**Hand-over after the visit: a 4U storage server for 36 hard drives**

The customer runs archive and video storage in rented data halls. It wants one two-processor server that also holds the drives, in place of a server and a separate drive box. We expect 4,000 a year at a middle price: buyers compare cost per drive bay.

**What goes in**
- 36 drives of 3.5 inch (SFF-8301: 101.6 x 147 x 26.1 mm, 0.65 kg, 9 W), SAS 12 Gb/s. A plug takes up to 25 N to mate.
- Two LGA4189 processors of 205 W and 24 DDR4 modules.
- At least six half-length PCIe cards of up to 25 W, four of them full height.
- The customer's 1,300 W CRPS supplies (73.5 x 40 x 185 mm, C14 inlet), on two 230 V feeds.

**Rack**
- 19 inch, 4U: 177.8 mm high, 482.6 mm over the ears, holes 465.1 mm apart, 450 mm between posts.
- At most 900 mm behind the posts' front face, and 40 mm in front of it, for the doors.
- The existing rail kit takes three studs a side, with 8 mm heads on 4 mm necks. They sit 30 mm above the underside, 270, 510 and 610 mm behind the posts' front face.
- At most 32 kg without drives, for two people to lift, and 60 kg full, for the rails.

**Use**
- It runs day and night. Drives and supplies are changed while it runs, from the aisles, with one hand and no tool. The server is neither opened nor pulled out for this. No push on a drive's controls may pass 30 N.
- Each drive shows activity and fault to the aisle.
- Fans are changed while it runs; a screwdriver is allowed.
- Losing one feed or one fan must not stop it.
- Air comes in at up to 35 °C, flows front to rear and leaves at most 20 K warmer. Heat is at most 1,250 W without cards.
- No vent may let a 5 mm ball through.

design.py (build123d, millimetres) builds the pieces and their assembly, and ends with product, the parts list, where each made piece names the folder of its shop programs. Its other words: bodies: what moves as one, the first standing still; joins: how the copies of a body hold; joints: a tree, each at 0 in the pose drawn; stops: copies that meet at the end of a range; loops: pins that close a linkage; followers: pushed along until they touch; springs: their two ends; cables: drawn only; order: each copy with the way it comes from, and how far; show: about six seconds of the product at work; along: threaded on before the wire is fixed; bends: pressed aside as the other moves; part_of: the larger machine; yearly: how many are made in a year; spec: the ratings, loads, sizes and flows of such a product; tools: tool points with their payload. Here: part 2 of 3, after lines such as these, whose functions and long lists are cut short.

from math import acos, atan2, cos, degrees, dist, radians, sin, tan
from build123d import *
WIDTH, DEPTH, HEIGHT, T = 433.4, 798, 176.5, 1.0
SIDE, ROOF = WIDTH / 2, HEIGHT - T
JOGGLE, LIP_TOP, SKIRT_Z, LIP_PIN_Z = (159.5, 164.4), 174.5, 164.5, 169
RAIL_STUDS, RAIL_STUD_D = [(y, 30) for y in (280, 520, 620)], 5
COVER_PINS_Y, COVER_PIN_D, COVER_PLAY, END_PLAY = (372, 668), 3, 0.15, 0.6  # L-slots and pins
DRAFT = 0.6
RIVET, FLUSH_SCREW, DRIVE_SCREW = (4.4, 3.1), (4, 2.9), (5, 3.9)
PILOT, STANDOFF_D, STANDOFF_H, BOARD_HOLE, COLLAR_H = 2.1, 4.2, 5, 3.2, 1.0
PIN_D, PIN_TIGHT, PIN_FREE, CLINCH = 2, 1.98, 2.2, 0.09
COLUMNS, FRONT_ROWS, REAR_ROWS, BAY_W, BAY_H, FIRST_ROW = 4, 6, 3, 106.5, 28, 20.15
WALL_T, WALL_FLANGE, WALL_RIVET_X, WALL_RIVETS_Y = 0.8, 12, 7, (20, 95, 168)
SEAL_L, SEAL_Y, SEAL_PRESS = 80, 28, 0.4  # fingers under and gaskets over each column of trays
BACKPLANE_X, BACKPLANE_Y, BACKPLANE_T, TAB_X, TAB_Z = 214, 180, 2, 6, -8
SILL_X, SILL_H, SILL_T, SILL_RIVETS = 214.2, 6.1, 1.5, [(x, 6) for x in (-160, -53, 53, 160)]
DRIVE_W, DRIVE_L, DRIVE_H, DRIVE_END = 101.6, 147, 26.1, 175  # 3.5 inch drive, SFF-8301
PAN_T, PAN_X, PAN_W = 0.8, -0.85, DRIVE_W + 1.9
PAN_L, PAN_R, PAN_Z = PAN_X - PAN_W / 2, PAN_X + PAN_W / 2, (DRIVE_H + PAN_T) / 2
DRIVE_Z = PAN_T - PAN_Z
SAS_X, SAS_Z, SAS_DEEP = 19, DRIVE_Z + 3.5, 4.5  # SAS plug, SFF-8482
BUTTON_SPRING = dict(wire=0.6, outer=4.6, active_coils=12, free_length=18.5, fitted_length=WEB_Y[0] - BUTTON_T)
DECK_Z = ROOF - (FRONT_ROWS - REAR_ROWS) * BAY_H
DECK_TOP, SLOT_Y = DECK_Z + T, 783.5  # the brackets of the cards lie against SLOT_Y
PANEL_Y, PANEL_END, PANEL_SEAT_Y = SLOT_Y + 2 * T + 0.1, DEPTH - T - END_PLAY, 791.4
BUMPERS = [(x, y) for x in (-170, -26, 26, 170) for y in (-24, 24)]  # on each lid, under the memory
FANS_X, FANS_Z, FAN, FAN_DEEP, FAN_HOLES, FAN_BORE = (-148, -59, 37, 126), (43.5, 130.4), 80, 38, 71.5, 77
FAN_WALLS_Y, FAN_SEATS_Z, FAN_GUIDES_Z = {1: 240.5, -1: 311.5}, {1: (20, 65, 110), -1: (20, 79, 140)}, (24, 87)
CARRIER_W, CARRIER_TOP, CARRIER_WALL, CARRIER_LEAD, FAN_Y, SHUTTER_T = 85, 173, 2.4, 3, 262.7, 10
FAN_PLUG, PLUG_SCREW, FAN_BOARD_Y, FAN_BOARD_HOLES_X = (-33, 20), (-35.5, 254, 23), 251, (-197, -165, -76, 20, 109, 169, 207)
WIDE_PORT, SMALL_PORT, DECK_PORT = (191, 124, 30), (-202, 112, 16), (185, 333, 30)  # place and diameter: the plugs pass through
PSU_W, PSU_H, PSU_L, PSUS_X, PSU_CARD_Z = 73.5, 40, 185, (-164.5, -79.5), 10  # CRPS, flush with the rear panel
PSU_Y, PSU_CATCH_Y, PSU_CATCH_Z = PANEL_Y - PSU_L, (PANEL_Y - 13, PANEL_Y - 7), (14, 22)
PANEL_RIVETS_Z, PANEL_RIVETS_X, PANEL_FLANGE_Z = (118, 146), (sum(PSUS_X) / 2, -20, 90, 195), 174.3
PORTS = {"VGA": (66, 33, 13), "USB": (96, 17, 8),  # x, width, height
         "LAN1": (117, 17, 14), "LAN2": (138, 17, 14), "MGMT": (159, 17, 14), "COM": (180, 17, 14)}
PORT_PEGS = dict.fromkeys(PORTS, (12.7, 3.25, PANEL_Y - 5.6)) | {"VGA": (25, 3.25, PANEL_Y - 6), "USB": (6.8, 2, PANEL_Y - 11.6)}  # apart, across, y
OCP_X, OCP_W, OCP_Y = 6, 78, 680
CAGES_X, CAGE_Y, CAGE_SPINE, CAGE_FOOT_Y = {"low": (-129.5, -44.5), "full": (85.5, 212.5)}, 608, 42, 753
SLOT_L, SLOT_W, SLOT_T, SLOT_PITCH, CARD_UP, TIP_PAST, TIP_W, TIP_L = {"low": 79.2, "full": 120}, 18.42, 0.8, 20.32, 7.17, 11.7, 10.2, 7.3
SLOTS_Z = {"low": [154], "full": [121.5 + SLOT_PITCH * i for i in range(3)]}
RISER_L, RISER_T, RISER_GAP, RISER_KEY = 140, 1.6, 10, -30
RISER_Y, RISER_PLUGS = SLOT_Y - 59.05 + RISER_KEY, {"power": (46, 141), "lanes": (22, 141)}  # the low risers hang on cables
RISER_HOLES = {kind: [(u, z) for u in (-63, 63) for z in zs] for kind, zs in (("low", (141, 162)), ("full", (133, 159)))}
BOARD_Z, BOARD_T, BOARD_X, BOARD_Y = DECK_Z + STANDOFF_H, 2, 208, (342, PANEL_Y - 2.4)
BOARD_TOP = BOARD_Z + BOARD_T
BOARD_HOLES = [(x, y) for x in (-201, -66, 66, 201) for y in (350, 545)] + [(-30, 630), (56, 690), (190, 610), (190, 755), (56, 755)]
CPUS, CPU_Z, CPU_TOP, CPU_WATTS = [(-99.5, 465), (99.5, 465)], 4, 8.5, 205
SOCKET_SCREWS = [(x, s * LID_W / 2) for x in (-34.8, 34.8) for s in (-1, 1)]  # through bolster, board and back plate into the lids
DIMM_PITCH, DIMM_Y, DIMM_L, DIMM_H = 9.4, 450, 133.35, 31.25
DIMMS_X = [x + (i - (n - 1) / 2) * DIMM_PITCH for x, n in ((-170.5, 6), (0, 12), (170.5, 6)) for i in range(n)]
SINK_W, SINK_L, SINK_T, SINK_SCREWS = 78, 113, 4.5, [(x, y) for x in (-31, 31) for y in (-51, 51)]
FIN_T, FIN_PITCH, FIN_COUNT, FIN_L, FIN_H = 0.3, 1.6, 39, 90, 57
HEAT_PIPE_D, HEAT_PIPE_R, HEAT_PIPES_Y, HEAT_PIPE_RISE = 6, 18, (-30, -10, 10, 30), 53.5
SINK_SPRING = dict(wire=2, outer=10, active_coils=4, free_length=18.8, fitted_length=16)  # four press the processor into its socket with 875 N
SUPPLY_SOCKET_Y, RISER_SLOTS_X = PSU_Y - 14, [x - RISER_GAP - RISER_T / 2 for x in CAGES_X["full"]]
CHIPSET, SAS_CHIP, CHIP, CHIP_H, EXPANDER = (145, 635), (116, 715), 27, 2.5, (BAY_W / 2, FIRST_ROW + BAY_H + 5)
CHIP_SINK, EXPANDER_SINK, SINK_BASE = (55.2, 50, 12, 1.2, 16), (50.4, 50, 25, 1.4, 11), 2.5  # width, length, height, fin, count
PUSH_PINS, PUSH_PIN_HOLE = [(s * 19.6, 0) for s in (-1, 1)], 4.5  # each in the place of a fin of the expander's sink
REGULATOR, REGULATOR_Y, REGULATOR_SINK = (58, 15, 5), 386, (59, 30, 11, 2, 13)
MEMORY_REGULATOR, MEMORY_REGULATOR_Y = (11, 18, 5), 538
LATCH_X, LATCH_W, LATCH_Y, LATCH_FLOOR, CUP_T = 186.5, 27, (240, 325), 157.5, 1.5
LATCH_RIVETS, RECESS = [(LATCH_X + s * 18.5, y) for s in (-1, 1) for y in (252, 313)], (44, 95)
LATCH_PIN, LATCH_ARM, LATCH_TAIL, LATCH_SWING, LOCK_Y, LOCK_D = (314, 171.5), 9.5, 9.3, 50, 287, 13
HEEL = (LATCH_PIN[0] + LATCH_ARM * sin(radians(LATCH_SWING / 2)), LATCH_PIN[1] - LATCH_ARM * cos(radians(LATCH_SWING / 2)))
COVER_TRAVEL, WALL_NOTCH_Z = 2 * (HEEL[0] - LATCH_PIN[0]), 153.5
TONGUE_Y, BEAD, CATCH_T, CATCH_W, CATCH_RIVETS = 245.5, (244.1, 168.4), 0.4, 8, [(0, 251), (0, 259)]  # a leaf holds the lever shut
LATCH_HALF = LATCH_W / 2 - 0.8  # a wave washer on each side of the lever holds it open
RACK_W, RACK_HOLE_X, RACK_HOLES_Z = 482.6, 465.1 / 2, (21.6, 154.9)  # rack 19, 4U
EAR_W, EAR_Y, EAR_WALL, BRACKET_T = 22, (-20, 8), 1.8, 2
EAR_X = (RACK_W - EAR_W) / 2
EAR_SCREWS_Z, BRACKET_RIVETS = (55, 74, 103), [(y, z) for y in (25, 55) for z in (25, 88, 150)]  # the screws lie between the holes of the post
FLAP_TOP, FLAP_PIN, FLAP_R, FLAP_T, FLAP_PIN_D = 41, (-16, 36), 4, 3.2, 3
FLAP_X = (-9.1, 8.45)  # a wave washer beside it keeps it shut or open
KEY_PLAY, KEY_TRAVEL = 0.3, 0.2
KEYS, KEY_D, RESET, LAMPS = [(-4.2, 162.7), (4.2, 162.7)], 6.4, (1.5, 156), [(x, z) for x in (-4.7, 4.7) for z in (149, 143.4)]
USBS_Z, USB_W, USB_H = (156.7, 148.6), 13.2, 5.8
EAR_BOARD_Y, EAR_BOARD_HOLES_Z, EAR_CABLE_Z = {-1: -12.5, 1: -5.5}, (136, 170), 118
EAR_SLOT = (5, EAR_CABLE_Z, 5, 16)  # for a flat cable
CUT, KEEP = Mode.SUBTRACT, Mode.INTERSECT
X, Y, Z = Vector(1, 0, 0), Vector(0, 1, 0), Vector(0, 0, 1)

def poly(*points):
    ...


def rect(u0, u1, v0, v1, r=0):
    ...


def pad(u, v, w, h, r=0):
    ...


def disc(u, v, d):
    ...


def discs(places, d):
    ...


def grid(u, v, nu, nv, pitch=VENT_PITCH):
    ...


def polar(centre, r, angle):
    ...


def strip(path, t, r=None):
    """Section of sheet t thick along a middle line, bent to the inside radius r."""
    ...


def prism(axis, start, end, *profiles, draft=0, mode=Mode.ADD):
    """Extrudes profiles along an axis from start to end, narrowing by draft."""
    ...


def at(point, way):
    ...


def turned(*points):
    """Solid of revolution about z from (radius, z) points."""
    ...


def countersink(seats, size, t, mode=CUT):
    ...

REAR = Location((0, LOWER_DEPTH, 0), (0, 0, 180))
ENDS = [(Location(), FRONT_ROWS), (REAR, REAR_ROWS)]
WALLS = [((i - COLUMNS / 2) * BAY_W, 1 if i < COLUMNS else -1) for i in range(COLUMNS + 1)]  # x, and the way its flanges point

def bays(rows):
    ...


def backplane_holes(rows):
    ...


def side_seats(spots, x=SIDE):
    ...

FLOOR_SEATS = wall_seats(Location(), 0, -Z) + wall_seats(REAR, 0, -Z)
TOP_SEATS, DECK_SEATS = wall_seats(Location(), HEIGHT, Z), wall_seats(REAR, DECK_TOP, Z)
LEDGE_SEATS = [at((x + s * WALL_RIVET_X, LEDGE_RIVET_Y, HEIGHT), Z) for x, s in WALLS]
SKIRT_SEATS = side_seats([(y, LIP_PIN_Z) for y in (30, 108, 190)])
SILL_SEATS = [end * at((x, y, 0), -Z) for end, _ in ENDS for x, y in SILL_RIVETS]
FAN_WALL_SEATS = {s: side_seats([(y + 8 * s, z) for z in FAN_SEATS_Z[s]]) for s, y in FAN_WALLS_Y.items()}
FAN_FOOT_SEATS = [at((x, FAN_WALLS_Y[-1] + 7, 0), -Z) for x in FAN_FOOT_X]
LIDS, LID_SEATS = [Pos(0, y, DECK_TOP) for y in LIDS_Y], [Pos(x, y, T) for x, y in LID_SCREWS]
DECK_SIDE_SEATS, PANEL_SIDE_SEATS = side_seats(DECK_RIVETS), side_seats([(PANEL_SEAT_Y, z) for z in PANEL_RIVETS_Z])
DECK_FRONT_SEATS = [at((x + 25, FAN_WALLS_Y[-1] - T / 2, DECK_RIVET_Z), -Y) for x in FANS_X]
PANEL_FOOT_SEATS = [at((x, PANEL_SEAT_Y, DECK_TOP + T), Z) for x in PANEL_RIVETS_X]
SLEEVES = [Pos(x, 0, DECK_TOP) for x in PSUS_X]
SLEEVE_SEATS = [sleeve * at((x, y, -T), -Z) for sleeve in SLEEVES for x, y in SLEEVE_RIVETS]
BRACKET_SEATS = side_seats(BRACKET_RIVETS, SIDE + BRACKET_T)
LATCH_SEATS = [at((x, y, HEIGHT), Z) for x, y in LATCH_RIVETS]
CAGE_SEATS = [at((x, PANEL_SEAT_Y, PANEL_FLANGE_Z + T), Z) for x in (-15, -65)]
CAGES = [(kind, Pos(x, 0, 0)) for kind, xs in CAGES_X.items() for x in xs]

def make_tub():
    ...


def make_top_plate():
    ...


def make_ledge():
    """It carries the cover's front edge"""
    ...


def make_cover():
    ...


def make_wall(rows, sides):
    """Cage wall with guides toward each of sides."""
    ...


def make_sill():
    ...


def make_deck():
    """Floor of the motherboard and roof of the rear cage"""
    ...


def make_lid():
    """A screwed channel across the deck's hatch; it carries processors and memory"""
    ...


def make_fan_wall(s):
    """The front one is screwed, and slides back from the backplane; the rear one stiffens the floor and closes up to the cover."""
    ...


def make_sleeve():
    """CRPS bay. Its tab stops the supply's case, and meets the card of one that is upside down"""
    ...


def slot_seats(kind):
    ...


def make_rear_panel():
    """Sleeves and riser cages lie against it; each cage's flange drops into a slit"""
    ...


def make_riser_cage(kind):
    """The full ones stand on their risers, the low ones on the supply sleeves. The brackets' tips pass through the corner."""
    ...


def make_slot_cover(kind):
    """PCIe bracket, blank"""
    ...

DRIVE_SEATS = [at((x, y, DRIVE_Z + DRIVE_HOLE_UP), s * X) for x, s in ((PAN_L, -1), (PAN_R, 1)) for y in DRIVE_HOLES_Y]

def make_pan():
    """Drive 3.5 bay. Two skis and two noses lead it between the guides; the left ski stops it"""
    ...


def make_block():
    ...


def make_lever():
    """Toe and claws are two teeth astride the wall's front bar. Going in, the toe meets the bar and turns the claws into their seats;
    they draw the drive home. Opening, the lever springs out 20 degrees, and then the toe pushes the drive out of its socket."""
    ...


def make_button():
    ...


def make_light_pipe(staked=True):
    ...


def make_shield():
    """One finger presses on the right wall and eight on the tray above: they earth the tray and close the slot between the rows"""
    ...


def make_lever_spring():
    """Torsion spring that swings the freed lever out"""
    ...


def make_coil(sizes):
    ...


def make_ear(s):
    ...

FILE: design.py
def make_flap():
    (y, z), front = FLAP_PIN, EAR_Y[0]
    with BuildPart() as flap:
        for end in (front - 1, y + FLAP_R):
            prism("y", y, end, rect(*FLAP_X, 0.3, FLAP_TOP), draft=DRAFT)
        prism("x", -EAR_W, EAR_W, rect(front, front + FLAP_T, 0, z) + disc(y, z, 2 * FLAP_R) + rect(front - 0.8, front, 0, 3.3), mode=KEEP)
        prism("x", -EAR_W, EAR_W, disc(y, z, FLAP_PIN_D + 0.2), mode=CUT)
    return flap.part

def make_key():
    with BuildPart() as key:
        add(turned((0, 2.3), (KEY_D / 2, 2.3), (KEY_D / 2, -KEY_PLAY), (KEY_D / 2 + 0.6, -KEY_PLAY), (KEY_D / 2 + 0.6, -1.3), (1.2, -1.3), (1.2, -3), (0, -3)))
    return key.part


def ear_seats(s):
    return [at((s * EAR_X, EAR_Y[1] + BRACKET_T, z), Y) for z in EAR_SCREWS_Z]


def bracket_seats(s):
    return [seat for seat in BRACKET_SEATS if seat.position.X * s > 0]


def make_ear_bracket(s):
    """Rack 19 4U"""
    x, y = s * (SIDE + BRACKET_T / 2), EAR_Y[1] + BRACKET_T / 2
    with BuildPart() as bracket:
        prism("z", 0, HEIGHT, *strip([(s * RACK_W / 2, y), (x, y), (x, 65)], BRACKET_T))
        prism("x", s * SIDE, s * (SIDE + BRACKET_T), rect(20, 65, SKIRT_Z - 2, HEIGHT), mode=CUT)
        prism("y", y - 2, y + 2, *[pad(s * RACK_HOLE_X, z, 9, 6.6, 3.29) for z in RACK_HOLES_Z], mode=CUT)
        countersink(bracket_seats(s), RIVET, BRACKET_T)
        countersink(ear_seats(s), FLUSH_SCREW, BRACKET_T)
    return bracket.part


# Cover latch, about its own middle in x
def make_latch_cup(tapped=True):
    w, (front, back) = LATCH_W / 2, LATCH_Y
    low, high = (polar(polar(LATCH_PIN, LATCH_TAIL, -LATCH_SWING), v, 90 - LATCH_SWING) for v in (3.9, 6.8))
    with BuildPart() as cup:
        prism("z", ROOF, HEIGHT, rect(-w - 3.5, w + 3.5, front - 4.5, back + 4.5, 3), *[pad(0, y, RECESS[0] - 0.4, 14, 3) for _, y in LATCH_RIVETS[:2]])
        prism("z", ROOF, LATCH_FLOOR - CUP_T, rect(-w - CUP_T, w + CUP_T, front - CUP_T, back + CUP_T, 2.5), draft=1)
        prism("z", HEIGHT, LATCH_FLOOR, rect(-w, w, front, back, 1), draft=1, mode=CUT)
        prism("x", -w, w, poly(low, high, (high[0], LATCH_FLOOR), (low[0] - 0.2, LATCH_FLOOR)))  # the lever's tail stops on this ramp
        prism("z", LATCH_FLOOR, HEIGHT - 3, disc(0, LOCK_Y, 9), draft=1)
        prism("z", HEIGHT - 3, LATCH_FLOOR - CUP_T, disc(0, LOCK_Y, 3.3 if tapped else 3), draft=0 if tapped else DRAFT, mode=CUT)
        if tapped:
            prism("z", HEIGHT, HEIGHT - 15, disc(0, LOCK_Y, 4), mode=CUT)
        prism("z", LATCH_FLOOR, LATCH_FLOOR - CUP_T, rect(-4.5, 4.5, FAN_WALLS_Y[-1] - 3.4 - COVER_TRAVEL, FAN_WALLS_Y[-1] + 3.4),
              *discs(CATCH_RIVETS, 2.1), mode=CUT)
        countersink([Pos(-LATCH_X, 0, 0) * seat for seat in LATCH_SEATS], RIVET, T)
        prism("x", -LATCH_W, LATCH_W, disc(*LATCH_PIN, PIN_TIGHT), mode=CUT)
    return cup.part


def make_latch_lever():
    w, tip, tail, under = LATCH_HALF, LATCH_Y[0] + 13, LATCH_PIN[0] + LATCH_TAIL, HEIGHT - 3
    with BuildPart() as lever:
        prism("z", under, HEIGHT, rect(-w, w, tip, tail), rect(-4, 4, TONGUE_Y, tip))
        y, z = BEAD
        prism("x", -3, 3, poly((TONGUE_Y, under), (TONGUE_Y + 2.5, under), (TONGUE_Y + 2.5, z - 3), (y + 1.8, z - 3), (y, z - 0.4), BEAD, (TONGUE_Y, z + TONGUE_Y - y)))
        prism("z", under, HEEL[1] - 2.8, *[rect(s * (w - 2.8), s * w, tip + 30, HEEL[0] + 3) for s in (-1, 1)], draft=1)
        prism("x", -w, w, poly((tip, under), (tip + 30, under), (LATCH_PIN[0] - 5, under - 6), (HEEL[0] - 2.5, HEEL[1] - 3), (tip, HEEL[1] - 3)), mode=CUT)
        prism("z", HEIGHT, HEIGHT - 1.4, disc(0, LOCK_Y, LOCK_D + 0.6), mode=CUT)
        prism("z", HEIGHT, under, disc(0, LOCK_Y, 4.5), mode=CUT)
        prism("x", -LATCH_W, LATCH_W, disc(*LATCH_PIN, PIN_FREE), disc(*HEEL, PIN_TIGHT), mode=CUT)
    return lever.part


def make_latch_catch():
    """Its nose lies over the lever's bead, and lets go at about 10 N."""
    (y, z), foot = BEAD, LATCH_FLOOR + CATCH_T / 2
    with BuildPart() as catch:
        path = [(CATCH_RIVETS[-1][1] + 4, foot), (y - 1.5, foot), (y - 1.5, z - 1.5), (y + 1.5, z + 2), (y - 1.2, z + 5.2)]
        prism("x", -CATCH_W / 2, CATCH_W / 2, *strip(path, CATCH_T, 4 * CATCH_T))
        prism("z", LATCH_FLOOR, LATCH_FLOOR + CATCH_T, *discs(CATCH_RIVETS, 2.1), mode=CUT)
    return catch.part


def make_latch_shoe():
    """Its flared slot finds the fan wall; it stays put while the lever pushes the cover back"""
    y, top, foot = FAN_WALLS_Y[-1], LATCH_FLOOR + 2.5, WALL_NOTCH_Z - 7
    with BuildPart() as shoe:
        prism("z", LATCH_FLOOR, top, rect(-9.7, 9.7, y - 3.2, HEEL[0] + 4.5))
        prism("z", top, LATCH_PIN[1] - 1.1, *[rect(-9.7, 9.7, HEEL[0] + s * 1.07, HEEL[0] + s * 4.5) for s in (-1, 1)], draft=DRAFT)
        prism("z", LATCH_FLOOR, foot, *[rect(-4.3, 4.3, y + s * 0.6, y + s * 3.2) for s in (-1, 1)], draft=DRAFT)
        prism("x", -5, 5, poly((y - 0.6, foot + 4), (y + 0.6, foot + 4), (y + 2.4, foot), (y - 2.4, foot)), mode=CUT)
        prism("y", y - 1, y + 1, poly((-1.6, LATCH_FLOOR), (1.6, LATCH_FLOOR), (1.5, foot + 6), (0.6, foot + 4.5), (-0.6, foot + 4.5), (-1.5, foot + 6)))
    return shoe.part


# Cooling
FAN_SCREWS = [(x, z + dz) for z in FANS_Z for x, dz in grid(0, 0, 2, 2, FAN_HOLES)]
FINGER_HOLES = [pad(s * 24, FAN_Y + 26, 24, 24, 6) for s in (-1, 1)]

CARRIER_Y = FAN_WALLS_Y[1] + T / 2 + 0.3, FAN_Y - 2, FAN_Y + FAN_DEEP + SHUTTER_T


def make_fan_carrier():
    front, plate, back = CARRIER_Y
    w, k = CARRIER_W / 2, CARRIER_WALL

    def outline(inset, lead):
        """The lower corners lead it between the guides"""
        half = [(w - inset - lead, T + inset), (w - inset, T + inset + 2 * lead), (w - inset, CARRIER_TOP - inset)]
        return poly(*half, *[(-x, z) for x, z in half[::-1]])

    with BuildPart() as carrier:
        for end, floor in ((front, plate), (back, FAN_Y)):
            prism("y", plate, end, outline(0, CARRIER_LEAD), draft=DRAFT)
            prism("y", end, floor, outline(k - abs(end - floor) * tan(radians(DRAFT)), 1.4), draft=DRAFT, mode=CUT)
        prism("y", front, plate, rect(-w - 1, w + 1, 0, 12), draft=DRAFT, mode=CUT)  # room for the fan board
        prism("y", plate, FAN_Y, *discs([(0, z) for z in FANS_Z], FAN_BORE - 1), *discs(FAN_SCREWS, 5.2), mode=CUT)
        x, y, z = PLUG_SCREW
        prism("y", plate, y, disc(x, z, 4.8), draft=DRAFT)
        prism("y", y, y + 5.7, disc(x, z, 1.85), draft=DRAFT, mode=CUT)
        for z in FANS_Z:  # finger guard
            prism("y", plate, FAN_Y, disc(0, z, 20), pad(0, z, FAN_BORE, 2), pad(0, z, 2, FAN_BORE),
                  *[Face(disc(0, z, d + 1.6).outer_wire(), [disc(0, z, d - 1.6).outer_wire()]) for d in (39, 58)])
        prism("z", CARRIER_TOP, CARRIER_TOP - k - 0.1, *FINGER_HOLES, mode=CUT)
    return carrier.part


def make_sink_base():
    with BuildPart() as base:
        prism("z", 0, SINK_T, pad(0, 0, SINK_W, SINK_L))
        prism("x", -SINK_W, SINK_W, *discs([(y, SINK_T) for y in HEAT_PIPES_Y], HEAT_PIPE_D), mode=CUT)
        prism("z", 0, SINK_T, *discs(SINK_SCREWS, 5.5), mode=CUT)
    return base.part


FIN_LANDS = [(a + HEAT_PIPE_D / 2 + 1, b - HEAT_PIPE_D / 2 - 1) for a, b in zip((-FIN_L / 2 - 3, *HEAT_PIPES_Y), (*HEAT_PIPES_Y, FIN_L / 2 + 3))]
STACK_W = (FIN_COUNT - 1) * FIN_PITCH + FIN_T


def make_fins():
    """Zipper fins, stacked along z; x lies along the air."""
    r = HEAT_PIPE_D / 2
    with BuildPart() as fins:
        prism("z", 0, FIN_T, rect(-FIN_L / 2, FIN_L / 2, 0, FIN_H))
        prism("z", 0, FIN_T, *discs([(x, y) for x in HEAT_PIPES_Y for y in (0, HEAT_PIPE_RISE)], 2 * r), *[rect(x - r, x + r, HEAT_PIPE_RISE, FIN_H) for x in HEAT_PIPES_Y], mode=CUT)
        add([Pos(0, 0, i * FIN_PITCH) * fins.part for i in range(1, FIN_COUNT)])
        prism("z", 0, STACK_W, *[rect(a, b, y, y + FIN_T) for a, b in FIN_LANDS for y in (0, FIN_H - FIN_T)])
    return fins.part


def make_chip_sink(width, length, high, fin, count, pins=()):
    fins = [x for x, _ in grid(0, 0, count, 1, (width - fin) / (count - 1)) if all(abs(x - u) > fin for u, _ in pins)]
    with BuildPart() as sink:
        prism("y", -length / 2, length / 2, rect(-width / 2, width / 2, 0, SINK_BASE), *[pad(x, high / 2, fin, high) for x in fins])
        if pins:
            prism("z", 0, SINK_BASE, *discs(pins, PUSH_PIN_HOLE), mode=CUT)
    return sink.part


DUCT_X, DUCT_Z, DUCT_T, DUCT_RIB_Y = 213.5, BOARD_TOP + CPU_TOP + SINK_T + FIN_H, 2, DIMM_Y


def make_duct():
    """It lies on the heat sinks; its dams send the air through their fins and down between the memory modules"""
    edges = [-DUCT_X] + [e for x, _ in CPUS for e in (x - SINK_W / 2 + 1.5, x - SINK_W / 2 + STACK_W - 1.5)] + [DUCT_X]
    y = CPUS[0][1]
    with BuildPart() as duct:
        prism("z", DUCT_Z, DUCT_Z + DUCT_T, rect(-DUCT_X, DUCT_X, BOARD_Y[0], 565, 4))
        prism("z", DUCT_Z, DUCT_Z + DUCT_T, *[pad(s * DUCT_X, COVER_PINS_Y[0] + 4, 5, 20) for s in (-1, 1)], mode=CUT)  # room for the cover's pins to slide
        dams = [rect(a, b, y + s * (FIN_L / 2 + 0.4), y + s * (FIN_L / 2 + 2.4)) for a, b in zip(edges[::2], edges[1::2]) for s in (-1, 1)]
        prism("z", DUCT_Z, BOARD_TOP + 34.5, *dams, draft=DRAFT)
        front, back = y - 41.3, y - 38.7  # baffles between the memory and the sides, and beside the fins
        prism("z", DUCT_Z, BOARD_TOP + 2, *[rect(s * (DIMMS_X[-1] + 3.6), s * DUCT_X, front, back) for s in (-1, 1)], draft=DRAFT)
        prism("z", DUCT_Z, DUCT_Z - FIN_H + 1, *[rect(x - SINK_W / 2 + STACK_W + 0.4, x + SINK_W / 2 + 5.5, front, back) for x, _ in CPUS], draft=DRAFT)
        prism("z", DUCT_Z + DUCT_T, ROOF - END_PLAY, pad(0, DUCT_RIB_Y, 2 * DUCT_X, DUCT_T), draft=DRAFT)  # shuts the way under the cover, which keeps the duct down
        prism("z", DUCT_Z, DUCT_Z - 6, *[pad(x - SINK_W / 2 + u, y, 1.6, 10) for x, _ in CPUS for u in (-1.3, STACK_W + 1.3)], draft=DRAFT)
    return duct.part


# Bare boards. The upright ones are drawn flat, with y for their height. Holes and windows
def make_board(outline, t, holes, d=BOARD_HOLE, windows=()):
    with BuildPart() as board:
        prism("z", 0, t, outline)
        prism("z", 0, t, *discs(holes, d), *windows, mode=CUT)
    return board.part


def make_backplane(rows):
    air = [pad(x - 3, z + 5, 70, 13, 3) for x, z in bays(rows) if dist((x, z), EXPANDER) > 20]
    pins = [(EXPANDER[0] + u, EXPANDER[1]) for u, _ in PUSH_PINS]
    return make_board(rect(-BACKPLANE_X, BACKPLANE_X, 3, FIRST_ROW + (rows - 0.5) * BAY_H - 1), BACKPLANE_T, backplane_holes(rows) + pins, windows=air)


def make_motherboard():
    (front, back), x, ocp = BOARD_Y, BOARD_X, OCP_X + OCP_W / 2
    outline = poly((-x, front), (x, front), (x, back), (ocp, back), (ocp, OCP_Y), (-39, OCP_Y), (-39, PSU_Y - 1), (-x, PSU_Y - 1))
    pegs = [disc(PORTS[name][0] + s * apart / 2, y, d) for name, (apart, d, y) in PORT_PEGS.items() for s in (-1, 1)]
    return make_board(outline.fillet_2d(2, outline.vertices()), BOARD_T, BOARD_HOLES + [(x + u, y + v) for x, y in CPUS for u, v in SOCKET_SCREWS], windows=pegs)


def make_fan_board():
    return make_board(rect(-202, 212, FAN_BOARD_Y - 8, FAN_BOARD_Y + 8), 1.6, [(x, FAN_BOARD_Y) for x in FAN_BOARD_HOLES_X])


def make_ear_board():
    return make_board(rect(-8.4, 8.4, 122, 173.5), 1.6, [(0, z) for z in EAR_BOARD_HOLES_Z], 2.4)


RISER_FOOT, RISER_TAB = BOARD_TOP + 3, 42.2


def make_riser():
    half = [(RISER_TAB, RISER_FOOT), (RISER_TAB, RISER_FOOT + 10), (RISER_L / 2, RISER_FOOT + 10), (RISER_L / 2, PANEL_FLANGE_Z - 0.2)]
    outline = poly(*half, *[(-u, z) for u, z in half[::-1]])
    return make_board(outline.fillet_2d(1, outline.vertices()), RISER_T, RISER_HOLES["full"], windows=[pad(RISER_KEY, RISER_FOOT, 1.7, 16, 0.8)])


def make_low_riser():
    return make_board(rect(-RISER_L / 2, RISER_L / 2, 135, 168, 1), RISER_T, RISER_HOLES["low"])


# Bought parts
def make_turned(*points):
    with BuildPart() as part:
        add(turned(*points))
    return part.part


def make_rivet(grip):
    """Semi-tubular, squeezed flat between punch and anvil."""
    r = RIVET[0] / 2
    return make_turned((0, -0.5), (0.7, -0.5), (0.7, 0), (r, 0), (1.5, 1.5 - r), (1.5, -grip), (2.1, -grip), (2.1, -grip - 0.5), (0, -grip - 0.5))


def make_flush_screw(size, d, length):
    r, hole = size[0] / 2, size[1] / 2
    return make_turned((0, 0), (r, 0), (hole, hole - r), (d / 2, hole - r), (d / 2, -length), (0, -length))


def make_screw(d, length, head, high):
    with BuildPart() as screw:
        add(turned((0, high), (head * 0.3, high), (head / 2, high * 0.45), (head / 2, 0), (d / 2, 0), (d / 2, -length), (0, -length)))
        prism("z", high, high * 0.4, pad(0, 0, d * 0.9, d / 5), pad(0, 0, d / 5, d * 0.9), mode=CUT)
    return screw.part


def make_pin(length, d=PIN_D):
    return make_turned((0, 0), (d / 2 - 0.2, 0), (d / 2, 0.2), (d / 2, length - 0.2), (d / 2 - 0.2, length), (0, length))


def make_drive():
    with BuildPart() as drive:
        prism("y", DRIVE_END - DRIVE_L, DRIVE_END, rect(PAN_X - DRIVE_W / 2, PAN_X + DRIVE_W / 2, DRIVE_Z, PAN_Z))
        prism("y", DRIVE_END, DRIVE_END - SAS_DEEP - 0.3, pad(SAS_X, SAS_Z, 42.6, 5.6), mode=CUT)
        prism("y", DRIVE_END - SAS_DEEP - 0.3, DRIVE_END - 1.5, pad(SAS_X, SAS_Z, 33.4, 1.2))
        add([seat * Pos(0, 0, -6) * Solid.make_cylinder(1.75, 6) for seat in DRIVE_SEATS], mode=CUT)
    return drive.part


def make_drive_socket():
    """SAS receptacle, SFF-8680"""
    with BuildPart() as socket:
        prism("y", DRIVE_END - SAS_DEEP, BACKPLANE_Y, pad(SAS_X, SAS_Z, 42, 5))
        chamfer(socket.faces().sort_by(Axis.Y)[0].edges(), 1.2)
        prism("y", DRIVE_END - SAS_DEEP, DRIVE_END, pad(SAS_X, SAS_Z, 34, 1.8), mode=CUT)
    return socket.part


def make_port(name):
    """Socket on the motherboard that fills its opening in the rear panel"""
    (_, w, h), (apart, d, y) = PORTS[name], PORT_PEGS[name]
    mouth = {"VGA": (17, 8.5), "USB": (12.5, 5.1)}.get(name, (11.8, 8))
    with BuildPart() as port:
        prism("y", PANEL_Y - 18, PANEL_Y, rect(0.2 - w / 2, w / 2 - 0.2, 0, h - 0.4))
        prism("y", PANEL_Y - 10, PANEL_Y, pad(0, h / 2 - 0.2, *mouth), mode=CUT)
        prism("z", 0.5, -BOARD_T, *discs([(-apart / 2, y), (apart / 2, y)], d - 0.15))
    return port.part


def make_fan():
    """Fan 80; the air leaves along y."""
    with BuildPart() as fan:
        for y in (0, FAN_DEEP - 4):
            prism("y", y, y + 4, pad(0, 0, FAN, FAN, 4))
        prism("y", 0, FAN_DEEP, disc(0, 0, FAN - 0.4))
        prism("y", 0, FAN_DEEP, disc(0, 0, FAN_BORE), *discs(grid(0, 0, 2, 2, FAN_HOLES), 4.3), mode=CUT)
        prism("y", 2, FAN_DEEP, disc(0, 0, 34))
        prism("y", FAN_DEEP - 3, FAN_DEEP, pad(0, 0, FAN - 2, 3), pad(0, 0, 3, FAN - 2))
        add([Rot(0, 72 * i, 0) * Pos(0, 16, 0) * Rot(50, 0, 0) * Pos(14, -11, -0.6) * Solid.make_box(23, 22, 1.2) for i in range(5)])
    return fan.part


def make_shutter():
    """It is pegged to the fan's outlet, which it guards."""
    with BuildPart() as shutter:
        prism("y", 0, SHUTTER_T, pad(0, 0, FAN, FAN, 4))
        prism("y", 0, SHUTTER_T, disc(0, 0, FAN_BORE), mode=CUT)
        prism("y", 0.5, SHUTTER_T, *[pad(0, z, FAN - 2, 0.6) for _, z in grid(0, 0, 1, 7, 9.5)])
        prism("y", 0, -4, *discs(grid(0, 0, 2, 2, FAN_HOLES), 4.34))
    return shutter.part


FAN_SOCKET_Z = STANDOFF_H + 1.6


def make_fan_plug():
    (x, z), (u, y, v) = FAN_PLUG, PLUG_SCREW
    with BuildPart() as plug:
        prism("y", FAN_BOARD_Y - 3, y, rect(x - 6, x + 6, FAN_SOCKET_Z + 9.5, z))
        prism("y", y - 1.6, y, rect(x - 6, x + 6, z, v + 3))
        prism("z", FAN_SOCKET_Z + 2.5, z, pad(x, FAN_BOARD_Y, 10, 5))
        chamfer(plug.faces().sort_by(Axis.Z)[0].edges(), 1)
        prism("y", y - 1.6, y, disc(u, v, 2.4), mode=CUT)
    return plug.part


def make_fan_socket():
    with BuildPart() as socket:
        prism("z", FAN_SOCKET_Z, FAN_SOCKET_Z + 9, pad(FAN_PLUG[0], FAN_BOARD_Y, 13.4, 8.4))
        prism("z", FAN_SOCKET_Z + 2, FAN_SOCKET_Z + 9, pad(FAN_PLUG[0], FAN_BOARD_Y, 10.4, 5.4), mode=CUT)
        chamfer(socket.faces().sort_by(Axis.Z)[-1].inner_wires()[0].edges(), 0.8)
    return socket.part


PSU_BACK, INLET = PSU_Y + PSU_L, (18, 20)


def make_supply():
    """CRPS"""
    with BuildPart() as supply:
        prism("y", PSU_Y, PSU_BACK, rect(-PSU_W / 2, PSU_W / 2, 0, PSU_H))
        prism("y", PSU_Y - 7.5, PSU_Y, pad(0, PSU_CARD_Z, 64, 1.6))
        prism("y", PSU_BACK, PSU_BACK - 20, pad(*INLET, 22, 30), mode=CUT)
        prism("y", PSU_BACK, PSU_BACK - 3, disc(-13, 20, 30), mode=CUT)
        prism("x", -PSU_W, PSU_W, poly((PSU_Y, PSU_H - 0.6), (PSU_Y + 0.6, PSU_H), (PSU_Y, PSU_H)), mode=CUT)
        prism("x", PSU_W / 2 - 3.2, PSU_W / 2, rect(PSU_CATCH_Y[0] - 0.2, PSU_BACK, PSU_CATCH_Z[0] - 0.1, PSU_CATCH_Z[1] + 0.1), mode=CUT)
    return supply.part


def make_supply_inlet():
    """IEC 60320 C14, on its side; the earth pin is the longest."""
    (x, z), floor = INLET, PSU_BACK - 18
    with BuildPart() as inlet:
        prism("y", PSU_BACK - 20, PSU_BACK, pad(x, z, 22, 30))
        prism("y", floor, PSU_BACK, pad(x, z, 16.3, 24.25, 2), mode=CUT)
        prism("y", floor, floor + 14, pad(x - 2, z - 7, 4, 2), pad(x - 2, z + 7, 4, 2))
        prism("y", floor, floor + 17, pad(x + 2, z, 4, 2))
    return inlet.part


def make_supply_handle():
    with BuildPart() as handle:
        prism("z", 17, 23, *strip([(-29.5, PSU_BACK), (-29.5, PSU_BACK + 13), (4, PSU_BACK + 13), (4, PSU_BACK)], 2))
    return handle.part


def make_supply_latch():
    x, (a, b) = PSU_W / 2, PSU_CATCH_Y
    with BuildPart() as latch:
        prism("z", *PSU_CATCH_Z, rect(x - 0.6, x, a, PSU_BACK + 12), poly((x - 0.6, a), (x, a), (x + 2, b), (x + 1.4, b)))
        prism("x", x - 0.6, x, rect(PSU_BACK + 2, PSU_BACK + 16, PSU_CATCH_Z[0] - 3, PSU_CATCH_Z[1] + 3, 2))  # thumb pad
    return latch.part


def make_supply_spring():
    """It bonds the earthed case to the chassis."""
    y, z = PSU_BACK - 30, PSU_H + 0.1
    with BuildPart() as spring:
        prism("x", -30, 30, *strip([(y - 12, z), (y - 7, z), (y, z + 0.6), (y + 7, z)], 0.2, 5))
    return spring.part


def make_slot(length, width, high, slot_l, slot_w, floor):
    """Card-edge socket, standing on z = 0, along y."""
    with BuildPart() as socket:
        prism("z", 0, high, pad(0, 0, width, length))
        prism("z", floor, high, pad(0, 0, slot_w, slot_l), mode=CUT)
        chamfer(socket.faces().sort_by(Axis.Z)[-1].inner_wires()[0].edges(), min(1.1, (width - slot_w) / 2 - 0.8))
    return socket.part


def make_dimm_socket():
    with BuildPart() as socket:
        prism("x", -3.2, 3.2, rect(-71, 71, 0, 6), *[rect(s * 65, s * 71, 0, 21) for s in (-1, 1)])
        prism("z", 2.4, 21, pad(0, 0, 1.4, DIMM_L + 0.1), mode=CUT)
        prism("x", -0.7, 0.7, *[rect(s * (DIMM_L / 2 - 0.6), s * 70, 17, 19) for s in (-1, 1)])
    return socket.part


def make_dimm():
    with BuildPart() as dimm:
        prism("z", 2.4, 2.4 + DIMM_H, pad(0, 0, 1.4, DIMM_L))
        prism("x", -1.8, 1.8, *[pad(s * 34, 20, 56, 22) for s in (-1, 1)])
        prism("x", -1, 1, *[pad(s * DIMM_L / 2, 18, 4, 2.2) for s in (-1, 1)], mode=CUT)
    return dimm.part


def make_cpu_socket():
    with BuildPart() as socket:
        prism("z", 0, 2, pad(0, 0, SINK_W, SINK_L, 4))
        prism("z", 0, CPU_Z + 1.5, pad(0, 0, 61, 82))
        prism("z", CPU_Z, CPU_Z + 2, pad(0, 0, 56.7, 77.7), mode=CUT)
        prism("z", 0, CPU_TOP - 1, *discs(SINK_SCREWS, 8))
        prism("z", 0, CPU_TOP, *discs(SINK_SCREWS, 4), *discs(SOCKET_SCREWS, 3.4), mode=CUT)
    return socket.part


def make_back_plate():
    """Its window clears the capacitors under the socket"""
    with BuildPart() as plate:
        prism("z", DECK_TOP + T - BOARD_TOP, -BOARD_T, pad(0, 0, SINK_W, SINK_L, 4))
        prism("z", -10, 0, pad(0, 0, 56, 30, 2), *discs(SOCKET_SCREWS, 3.4), mode=CUT)
    return plate.part


def make_push_pin():
    top, under = CHIP_H + SINK_BASE, -BACKPLANE_T
    with BuildPart() as pin:
        add(turned((0, top + 6), (3, top + 6), (3, top), (1.5, top), (1.5, under), (2.2, under), (2.2, under - 0.6), (1.2, under - 2.6), (0, under - 2.6)))
        prism("z", under - 3, top - 1, pad(0, 0, 1.3, 5), mode=CUT)
    return pin.part


def make_finger_strip():
    """It closes the slot under the lowest tray"""
    z, crest = T + 0.05, FIRST_ROW - PAN_Z + SEAL_PRESS
    with BuildPart() as fingers:
        prism("x", -SEAL_L / 2, SEAL_L / 2, *strip([(SEAL_Y - 15, z), (SEAL_Y - 10, z), (SEAL_Y, crest), (SEAL_Y + 4, crest - 2)], 0.1, 1))
    return fingers.part


def make_slot_grommet():
    y, z, w, h = EAR_SLOT
    with BuildPart() as grommet:
        prism("x", -T / 2 - 0.8, T / 2 + 0.8, pad(y, z, w + 2, h + 2, 1))
        prism("x", -T / 2, T / 2, Face(pad(y, z, w + 3, h + 3).outer_wire(), [pad(*EAR_SLOT).outer_wire()]), mode=CUT)
        prism("x", -2, 2, pad(y, z, w - 1.6, h - 1.6, 1), mode=CUT)
    return grommet.part


def make_box(w, l, top, bottom=0):
    with BuildPart() as box:
        prism("z", bottom, top, pad(0, 0, w, l))
    return box.part


def make_heat_pipe():
    r, x0, x1, h = HEAT_PIPE_R, -SINK_W / 2, STACK_W - SINK_W / 2 + HEAT_PIPE_R, HEAT_PIPE_RISE
    with BuildPart() as pipe:
        with BuildLine(Plane.XZ):
            FilletPolyline((x0, 0), (x1, 0), (x1, h), (x0, h), radius=r)
        with BuildSketch(Plane.YZ.offset(x0)):
            Circle(HEAT_PIPE_D / 2 - 0.02)
        sweep()
    return pipe.part


def make_usb_socket():
    """USB 3 type A, upright on z = 0."""
    high = EAR_BOARD_Y[1] - EAR_Y[0] - 0.3
    with BuildPart() as socket:
        prism("z", 0, high, pad(0, 0, USB_W, USB_H))
        prism("z", high - 9, high, pad(0, 0, 12.5, 5.1), mode=CUT)
        prism("z", 0, high - 0.3, pad(0, 1.2, 11, 1.8))
    return socket.part


def make_key_switch():
    with BuildPart() as switch:
        prism("z", 0, 1.8, pad(0, 0, 4.2, 3.2))
        prism("z", 0.8 - KEY_TRAVEL, 1.8, disc(0, 0, 2.1), mode=CUT)
    return switch.part


def make_stud():
    r = RAIL_STUD_D / 2
    return make_turned((0, -T), (r, -T), (r, 0), (r + 0.6, 0), (r + 0.6, 0.5), (2, 0.5), (2, 2.5), (4, 2.5), (4, 4), (0, 4))


def make_grommet(d):
    r = d / 2
    return make_turned((r - 3, -T / 2), (r - 2, -2), (r + 2, -2), (r + 2, -T / 2), (r, -T / 2), (r, T / 2), (r + 2, T / 2), (r + 2, 2), (r - 2, 2), (r - 3, T / 2))

def make_sink_screw():
    top = SINK_T + SINK_SPRING["fitted_length"]
    return make_turned((0, -6), (2, -6), (2, -1), (2.6, -1), (2.6, top), (5, top), (5, top + 3), (1.5, top + 3), (1.5, top + 1), (0, top + 1))


def make_tube(outer, bore, length):
    return make_turned((bore / 2, 0), (outer / 2, 0), (outer / 2, length), (bore / 2, length))


def upright(x, y):
    return Location((x, y, 0), (90, 0, 0))


TRAYS = [end * Pos(x, 0, z) for end, rows in ENDS for x, z in bays(rows)]

BACKPLANES = [end * upright(0, BACKPLANE_Y + BACKPLANE_T) for end, _ in ENDS]
CHIPS, EXPANDERS = [Pos(x, y, BOARD_TOP) for x, y in (CHIPSET, SAS_CHIP)], [board * Pos(*EXPANDER) * Rot(180, 0, 0) for board in BACKPLANES]
SEALS = [(end * Pos(x, 0, 0), ROOF - (FRONT_ROWS - rows) * BAY_H) for end, rows in ENDS for x, _ in bays(1)]
SOCKETS = [Pos(x, y, BOARD_TOP) for x, y in CPUS]
SINKS = [socket * Pos(0, 0, CPU_TOP) for socket in SOCKETS]
RISERS = [(kind, cage * Location(Plane((-RISER_GAP, RISER_Y, 0), -Y, -X))) for kind, cage in CAGES]
EAR_BOARDS = {s: upright(s * EAR_X, y + 1.6) for s, y in EAR_BOARD_Y.items()}
LATCH = Pos(LATCH_X, 0, 0)
PIN_L, HEEL_PIN_L, FLAP_PIN_L, LATCH_PIN_L = 26.8, 25, 21.4, 30

if __name__ == "__main__":
    def walls(rows):
        return [make_wall(rows, sides) for sides in ((1,), (1, -1), (-1,))]

    front_walls, rear_walls = walls(FRONT_ROWS), walls(REAR_ROWS)
    pan, block, lever, button, pipe, shield = make_pan(), make_block(), make_lever(), make_button(), make_light_pipe(), make_shield()
    lever_spring, button_spring, tray_pin = make_lever_spring(), make_coil(BUTTON_SPRING), make_pin(PIN_L)
    drive, drive_socket, drive_screw = make_drive(), make_drive_socket(), make_flush_screw(DRIVE_SCREW, 3.5, 4)
    jack = make_port("COM")
    cage_screw, flush_screw, long_screw = (make_flush_screw(FLUSH_SCREW, 2.5, length) for length in (4, 6, 8))
    board_screw, slot_screw, ear_screw = make_screw(3, 5, 5.6, 2.4), make_screw(3, 4, 5.7, 1.65), make_screw(2.2, 6.5, 4.2, 1.83)
    cage_rivet, rivet, long_rivet, ear_rivet = (make_rivet(T + t) for t in (WALL_T, T, SILL_T, BRACKET_T))
    sill, sleeve, stud, standoff = make_sill(), make_sleeve(), make_stud(), make_tube(STANDOFF_D, 3, STANDOFF_H)
    grommet, wide_grommet, supply_spring = make_grommet(SMALL_PORT[2]), make_grommet(WIDE_PORT[2]), make_supply_spring()
    cages, covers = {k: make_riser_cage(k) for k in CAGES_X}, {k: make_slot_cover(k) for k in CAGES_X}
    carrier, fan, fan_screw, fan_plug, fan_socket = make_fan_carrier(), make_fan(), make_screw(5, 10, 7.5, 1.5), make_fan_plug(), make_fan_socket()
    supply, inlet, handle, supply_latch = make_supply(), make_supply_inlet(), make_supply_handle(), make_supply_latch()
    riser, low_riser, riser_standoff = make_riser(), make_low_riser(), make_tube(STANDOFF_D, 3, RISER_GAP)
    lid, bumper, back_plate, socket_screw = make_lid(), make_turned((0, 0), (5, 0), (4.2, -3), (0, -3)), make_back_plate(), make_screw(3, 10, 5.6, 2.4)
    expander_sink, push_pin, shutter, slot_grommet = make_chip_sink(*EXPANDER_SINK, PUSH_PINS), make_push_pin(), make_shutter(), make_slot_grommet()
    finger_strip, gasket, wave_washer = make_finger_strip(), make_box(SEAL_L, 10, 0, -WALL_T), make_tube(7, 3.2, 0.5)
    catch_rivet = make_turned((0, 1.2), (1.1, 0.8), (1.75, 0), (1, 0), (1, -1.9), (1.75, -1.9), (1.1, -2.7), (0, -3.1))
    supply_socket, riser_slot = make_slot(70, 8, 14, 64.8, 2.1, 4), make_slot(89, 7.5, 11, 2 * RISER_TAB + 0.2, RISER_T, RISER_FOOT - BOARD_TOP)
    dimm, dimm_socket, cpu, cpu_socket = make_dimm(), make_dimm_socket(), make_box(56.5, 77.5, CPU_TOP, CPU_Z), make_cpu_socket()
    base, fins, heat_pipe, sink_screw, sink_spring = make_sink_base(), make_fins(), make_heat_pipe(), make_sink_screw(), make_coil(SINK_SPRING)
    chip, chip_sink, cover_pin = make_box(CHIP, CHIP, CHIP_H), make_chip_sink(*CHIP_SINK), make_pin(4, COVER_PIN_D)
    regulator, memory_regulator, regulator_sink = make_box(*REGULATOR), make_box(*MEMORY_REGULATOR), make_chip_sink(*REGULATOR_SINK)
    flap, flap_pin, ear_board, usb = make_flap(), make_pin(FLAP_PIN_L, FLAP_PIN_D), make_ear_board(), make_usb_socket()
    key, switch, plunger, rack_screw = make_key(), make_key_switch(), make_pin(1.7), make_screw(5, 14, 11, 12)
    switch_seats = [EAR_BOARDS[-1] * Pos(x, z, 1.6) for x, z in KEYS]
    assembly = Compound(children=[
        Location() * make_tub(),  # Tub-1
        Location() * make_top_plate(),  # Top plate-1
        Location() * make_ledge(),  # Ledge-1
        Location() * make_cover(),  # Cover-1
        Location() * make_deck(),  # Deck-1
        *[place * lid for place in LIDS],  # Deck lid
        *[place * at((x, y, T), -Z) * bumper for place in LIDS for x, y in BUMPERS],  # Bumper
        Location() * make_rear_panel(),  # Rear panel-1
        Location() * make_fan_wall(1),  # Front fan wall-1
        Location() * make_fan_wall(-1),  # Rear fan wall-1
        Pos(WALLS[0][0], 0, 0) * front_walls[0],  # Front left wall-1
        *[Pos(x, 0, 0) * front_walls[1] for x, _ in WALLS[1:-1]],  # Front divider
        Pos(WALLS[-1][0], 0, 0) * front_walls[2],  # Front right wall-1
        REAR * Pos(WALLS[0][0], 0, 0) * rear_walls[0],  # Rear left wall-1
        *[REAR * Pos(x, 0, 0) * rear_walls[1] for x, _ in WALLS[1:-1]],  # Rear divider
        REAR * Pos(WALLS[-1][0], 0, 0) * rear_walls[2],  # Rear right wall-1
        *[end * sill for end, _ in ENDS],  # Sill
        *[place * sleeve for place in SLEEVES],  # Supply sleeve
        *[seat * cage_rivet for seat in FLOOR_SEATS + TOP_SEATS + DECK_SEATS],  # Cage rivet
        *[seat * rivet for seat in FAN_WALL_SEATS[-1] + FAN_FOOT_SEATS + DECK_SIDE_SEATS + PANEL_SIDE_SEATS + SKIRT_SEATS + LEDGE_SEATS + PANEL_FOOT_SEATS],  # Rivet
        *[seat * rivet for seat in SLEEVE_SEATS + LATCH_SEATS + DECK_FRONT_SEATS],  # Rivet
        *[seat * long_rivet for seat in SILL_SEATS],  # Long rivet
        *[seat * ear_rivet for seat in BRACKET_SEATS],  # Bracket rivet
        *[seat * stud for seat in side_seats(RAIL_STUDS)],  # Rail stud
        *[seat * Rot(180, 0, 0) * cover_pin for seat in side_seats([(y, LIP_PIN_Z) for y in COVER_PINS_Y], SIDE + COVER_PLAY)],  # Cover pin
        *[at((SMALL_PORT[0], y, SMALL_PORT[1]), Y) * grommet for y in FAN_WALLS_Y.values()],  # Grommet
        *[at((WIDE_PORT[0], y, WIDE_PORT[1]), Y) * wide_grommet for y in FAN_WALLS_Y.values()],  # Wide grommet
        Pos(*DECK_PORT[:2], DECK_Z + T / 2) * wide_grommet,  # Wide grommet
        *[Pos(x, y, DECK_Z) * standoff for x, y in BOARD_HOLES],  # Standoff
        *[Pos(x, FAN_BOARD_Y, 0) * standoff for x in FAN_BOARD_HOLES_X],  # Standoff
        *[place * Pos(u, z, -RISER_GAP) * riser_standoff for kind, place in RISERS for u, z in RISER_HOLES[kind]],  # Riser standoff
        *[Pos(s * (SIDE - T / 2), 0, 0) * slot_grommet for s in (-1, 1)],  # Slot grommet
        *[place * finger_strip for place, _ in SEALS],  # EMI finger strip
        *[place * Pos(0, SEAL_Y, z) * gasket for place, z in SEALS],  # EMI gasket
        Pos(0, 0, BOARD_Z) * make_motherboard(),  # Motherboard-1
        Pos(0, 0, STANDOFF_H) * make_fan_board(),  # Fan board-1
        *[place * low_riser for _, place in RISERS[:2]],  # Low riser
        *[place * riser for _, place in RISERS[2:]],  # Riser
        BACKPLANES[0] * make_backplane(FRONT_ROWS),  # Front backplane-1
        BACKPLANES[1] * make_backplane(REAR_ROWS),  # Rear backplane-1
        *[Pos(x, y, BOARD_TOP) * board_screw for x, y in BOARD_HOLES],  # Board screw
        *[Pos(x, FAN_BOARD_Y, FAN_SOCKET_Z) * board_screw for x in FAN_BOARD_HOLES_X],  # Board screw
        *[place * Pos(u, z, RISER_T) * board_screw for kind, place in RISERS for u, z in RISER_HOLES[kind]],  # Board screw
        *[place * at((x, z, 0), -Z) * board_screw for place, (_, rows) in zip(BACKPLANES, ENDS) for x, z in backplane_holes(rows)],  # Board screw
        *[place * drive_socket for place in TRAYS],  # Drive socket
        CHIPS[0] * chip,  # Chipset-1
        CHIPS[1] * chip,  # SAS controller-1
        *[place * chip for place in EXPANDERS],  # Expander
        *[place * Pos(0, 0, CHIP_H) * expander_sink for place in EXPANDERS],  # Expander sink
        *[place * Pos(u, v) * push_pin for place in EXPANDERS for u, v in PUSH_PINS],  # Push pin
        *[place * Pos(0, 0, CHIP_H) * chip_sink for place in CHIPS],  # Chip sink
        *[Pos(x, REGULATOR_Y, BOARD_TOP) * regulator for x, _ in CPUS],  # Regulator
        *[Pos(x, REGULATOR_Y, BOARD_TOP + REGULATOR[2]) * regulator_sink for x, _ in CPUS],  # Regulator sink
        *[Pos(x, MEMORY_REGULATOR_Y, BOARD_TOP) * memory_regulator for x, _ in CPUS],  # Memory regulator
        *[Pos(x, DIMM_Y, BOARD_TOP) * dimm_socket for x in DIMMS_X],  # Memory socket
        *[Pos(x, DIMM_Y, BOARD_TOP) * dimm for x in DIMMS_X],  # Memory module
        *[place * cpu_socket for place in SOCKETS],  # Processor socket
        *[place * back_plate for place in SOCKETS],  # Back plate
        *[place * Pos(u, v, 2) * socket_screw for place in SOCKETS for u, v in SOCKET_SCREWS],  # Socket screw
        *[place * cpu for place in SOCKETS],  # Processor
        *[place * base for place in SINKS],  # Sink base
        *[place * Location(Plane((-SINK_W / 2, 0, SINK_T), Y, X)) * fins for place in SINKS],  # Fin stack
        *[place * Pos(0, y, SINK_T) * heat_pipe for place in SINKS for y in HEAT_PIPES_Y],  # Heat pipe
        *[place * Pos(x, y, SINK_T) * sink_spring for place in SINKS for x, y in SINK_SCREWS],  # Sink spring
        *[place * Pos(x, y) * sink_screw for place in SINKS for x, y in SINK_SCREWS],  # Sink screw
        Location() * make_duct(),  # Air duct-1
        *[Location(Plane((x, SUPPLY_SOCKET_Y, DECK_TOP + PSU_CARD_Z), Z, Y)) * supply_socket for x in PSUS_X],  # Supply socket
        *[place * supply for place in SLEEVES],  # Supply
        *[place * inlet for place in SLEEVES],  # Supply inlet
        *[place * handle for place in SLEEVES],  # Supply handle
        *[place * supply_latch for place in SLEEVES],  # Supply latch
        *[place * supply_spring for place in SLEEVES],  # Supply earth spring
        *[Pos(x, RISER_Y, BOARD_TOP) * riser_slot for x in RISER_SLOTS_X],  # Riser slot
        *[place * Pos(0, z + CARD_UP, RISER_T) * Rot(0, 0, 90) * riser_slot for kind, place in RISERS for z in SLOTS_Z[kind]],  # Card socket
        Pos(PORTS["VGA"][0], 0, BOARD_TOP) * make_port("VGA"),  # VGA port-1
        Pos(PORTS["USB"][0], 0, BOARD_TOP) * make_port("USB"),  # USB port-1
        *[Pos(PORTS[name][0], 0, BOARD_TOP) * jack for name in ("LAN1", "LAN2", "MGMT", "COM")],  # RJ45 port
        *[place * cages["low"] for _, place in CAGES[:2]],  # Low riser cage
        *[place * cages["full"] for _, place in CAGES[2:]],  # Full riser cage
        *[place * Pos(0, 0, z) * covers["low"] for _, place in CAGES[:2] for z in SLOTS_Z["low"]],  # Low slot cover
        *[place * Pos(0, 0, z) * covers["full"] for _, place in CAGES[2:] for z in SLOTS_Z["full"]],  # Full slot cover
        *[place * seat * at((0, 0, -T - SLOT_T), -Z) * slot_screw for kind, place in CAGES for seat in slot_seats(kind)],  # Slot screw
        *[place * seat * cage_screw for _, place in CAGES for seat in CAGE_SEATS],  # Cage screw
        *[place * seat * cage_screw for place in LIDS for seat in LID_SEATS],  # Cage screw
        *[seat * cage_screw for seat in FAN_WALL_SEATS[1]],  # Cage screw
        *[Pos(x, 0, 0) * fan_socket for x in FANS_X],  # Fan socket
        *[Pos(x, 0, 0) * carrier for x in FANS_X],  # Fan carrier
        *[Pos(x, 0, 0) * fan_plug for x in FANS_X],  # Fan plug
        *[Pos(x, -1.6, 0) * at(PLUG_SCREW, -Y) * ear_screw for x in FANS_X],  # Plug screw
        *[Pos(x, FAN_Y, z) * fan for x in FANS_X for z in FANS_Z],  # Fan
        *[Pos(x, FAN_Y + FAN_DEEP, z) * shutter for x in FANS_X for z in FANS_Z],  # Back-flow shutter
        *[at((x + u, CARRIER_Y[1], z), -Y) * fan_screw for x in FANS_X for u, z in FAN_SCREWS],  # Fan screw
        LATCH * make_latch_cup(),  # Latch cup-1
        LATCH * make_latch_lever(),  # Latch lever-1
        LATCH * make_latch_shoe(),  # Latch shoe-1

        LATCH * make_latch_catch(),  # Latch catch-1
        *[LATCH * Pos(x, y, LATCH_FLOOR + CATCH_T) * catch_rivet for x, y in CATCH_RIVETS],  # Catch rivet
        at((LATCH_X - LATCH_PIN_L / 2, *LATCH_PIN), X) * make_pin(LATCH_PIN_L),  # Latch pin-1
        *[at((LATCH_X + s * LATCH_HALF, *LATCH_PIN), s * X) * make_tube(5, 2.2, 0.5) for s in (-1, 1)],  # Latch washer

        at((LATCH_X - HEEL_PIN_L / 2, *HEEL), X) * make_pin(HEEL_PIN_L),  # Heel pin-1
        Pos(LATCH_X, LOCK_Y, HEIGHT - 1.4) * make_screw(4, 8, LOCK_D, 1.4),  # Latch screw-1
        Location() * make_ear_bracket(-1),  # Left ear bracket-1
        Location() * make_ear_bracket(1),  # Right ear bracket-1
        Pos(-EAR_X, 0, 0) * make_ear(-1),  # Left ear-1
        Pos(EAR_X, 0, 0) * make_ear(1),  # Right ear-1
        *[Pos(s * EAR_X, 0, 0) * flap for s in (-1, 1)],  # Ear flap
        *[at((s * EAR_X - FLAP_PIN_L / 2, *FLAP_PIN), X) * flap_pin for s in (-1, 1)],  # Flap pin
        *[at((s * EAR_X + FLAP_X[1], *FLAP_PIN), X) * wave_washer for s in (-1, 1)],  # Flap washer
        *[at((s * RACK_HOLE_X, EAR_Y[1], RACK_HOLES_Z[0]), -Y) * rack_screw for s in (-1, 1)],  # Rack screw
        EAR_BOARDS[-1] * ear_board,  # Control board-1
        EAR_BOARDS[1] * ear_board,  # USB board-1
        *[place * at((0, z, 0), -Z) * ear_screw for place in EAR_BOARDS.values() for z in EAR_BOARD_HOLES_Z],  # Ear board screw
        *[EAR_BOARDS[1] * Pos(0, z, 1.6) * usb for z in USBS_Z],  # USB socket
        *[seat * switch for seat in switch_seats],  # Switch
        *[seat * Pos(0, 0, 0.8) * plunger for seat in switch_seats],  # Switch plunger
        *[seat * Pos(0, 0, 5.5) * key for seat in switch_seats],  # Key
        *[place * pan for place in TRAYS],  # Tray pan
        *[place * block for place in TRAYS],  # Tray block
        *[place * shield for place in TRAYS],  # Tray shield
        *[place * lever for place in TRAYS],  # Tray lever
        *[place * button for place in TRAYS],  # Tray button
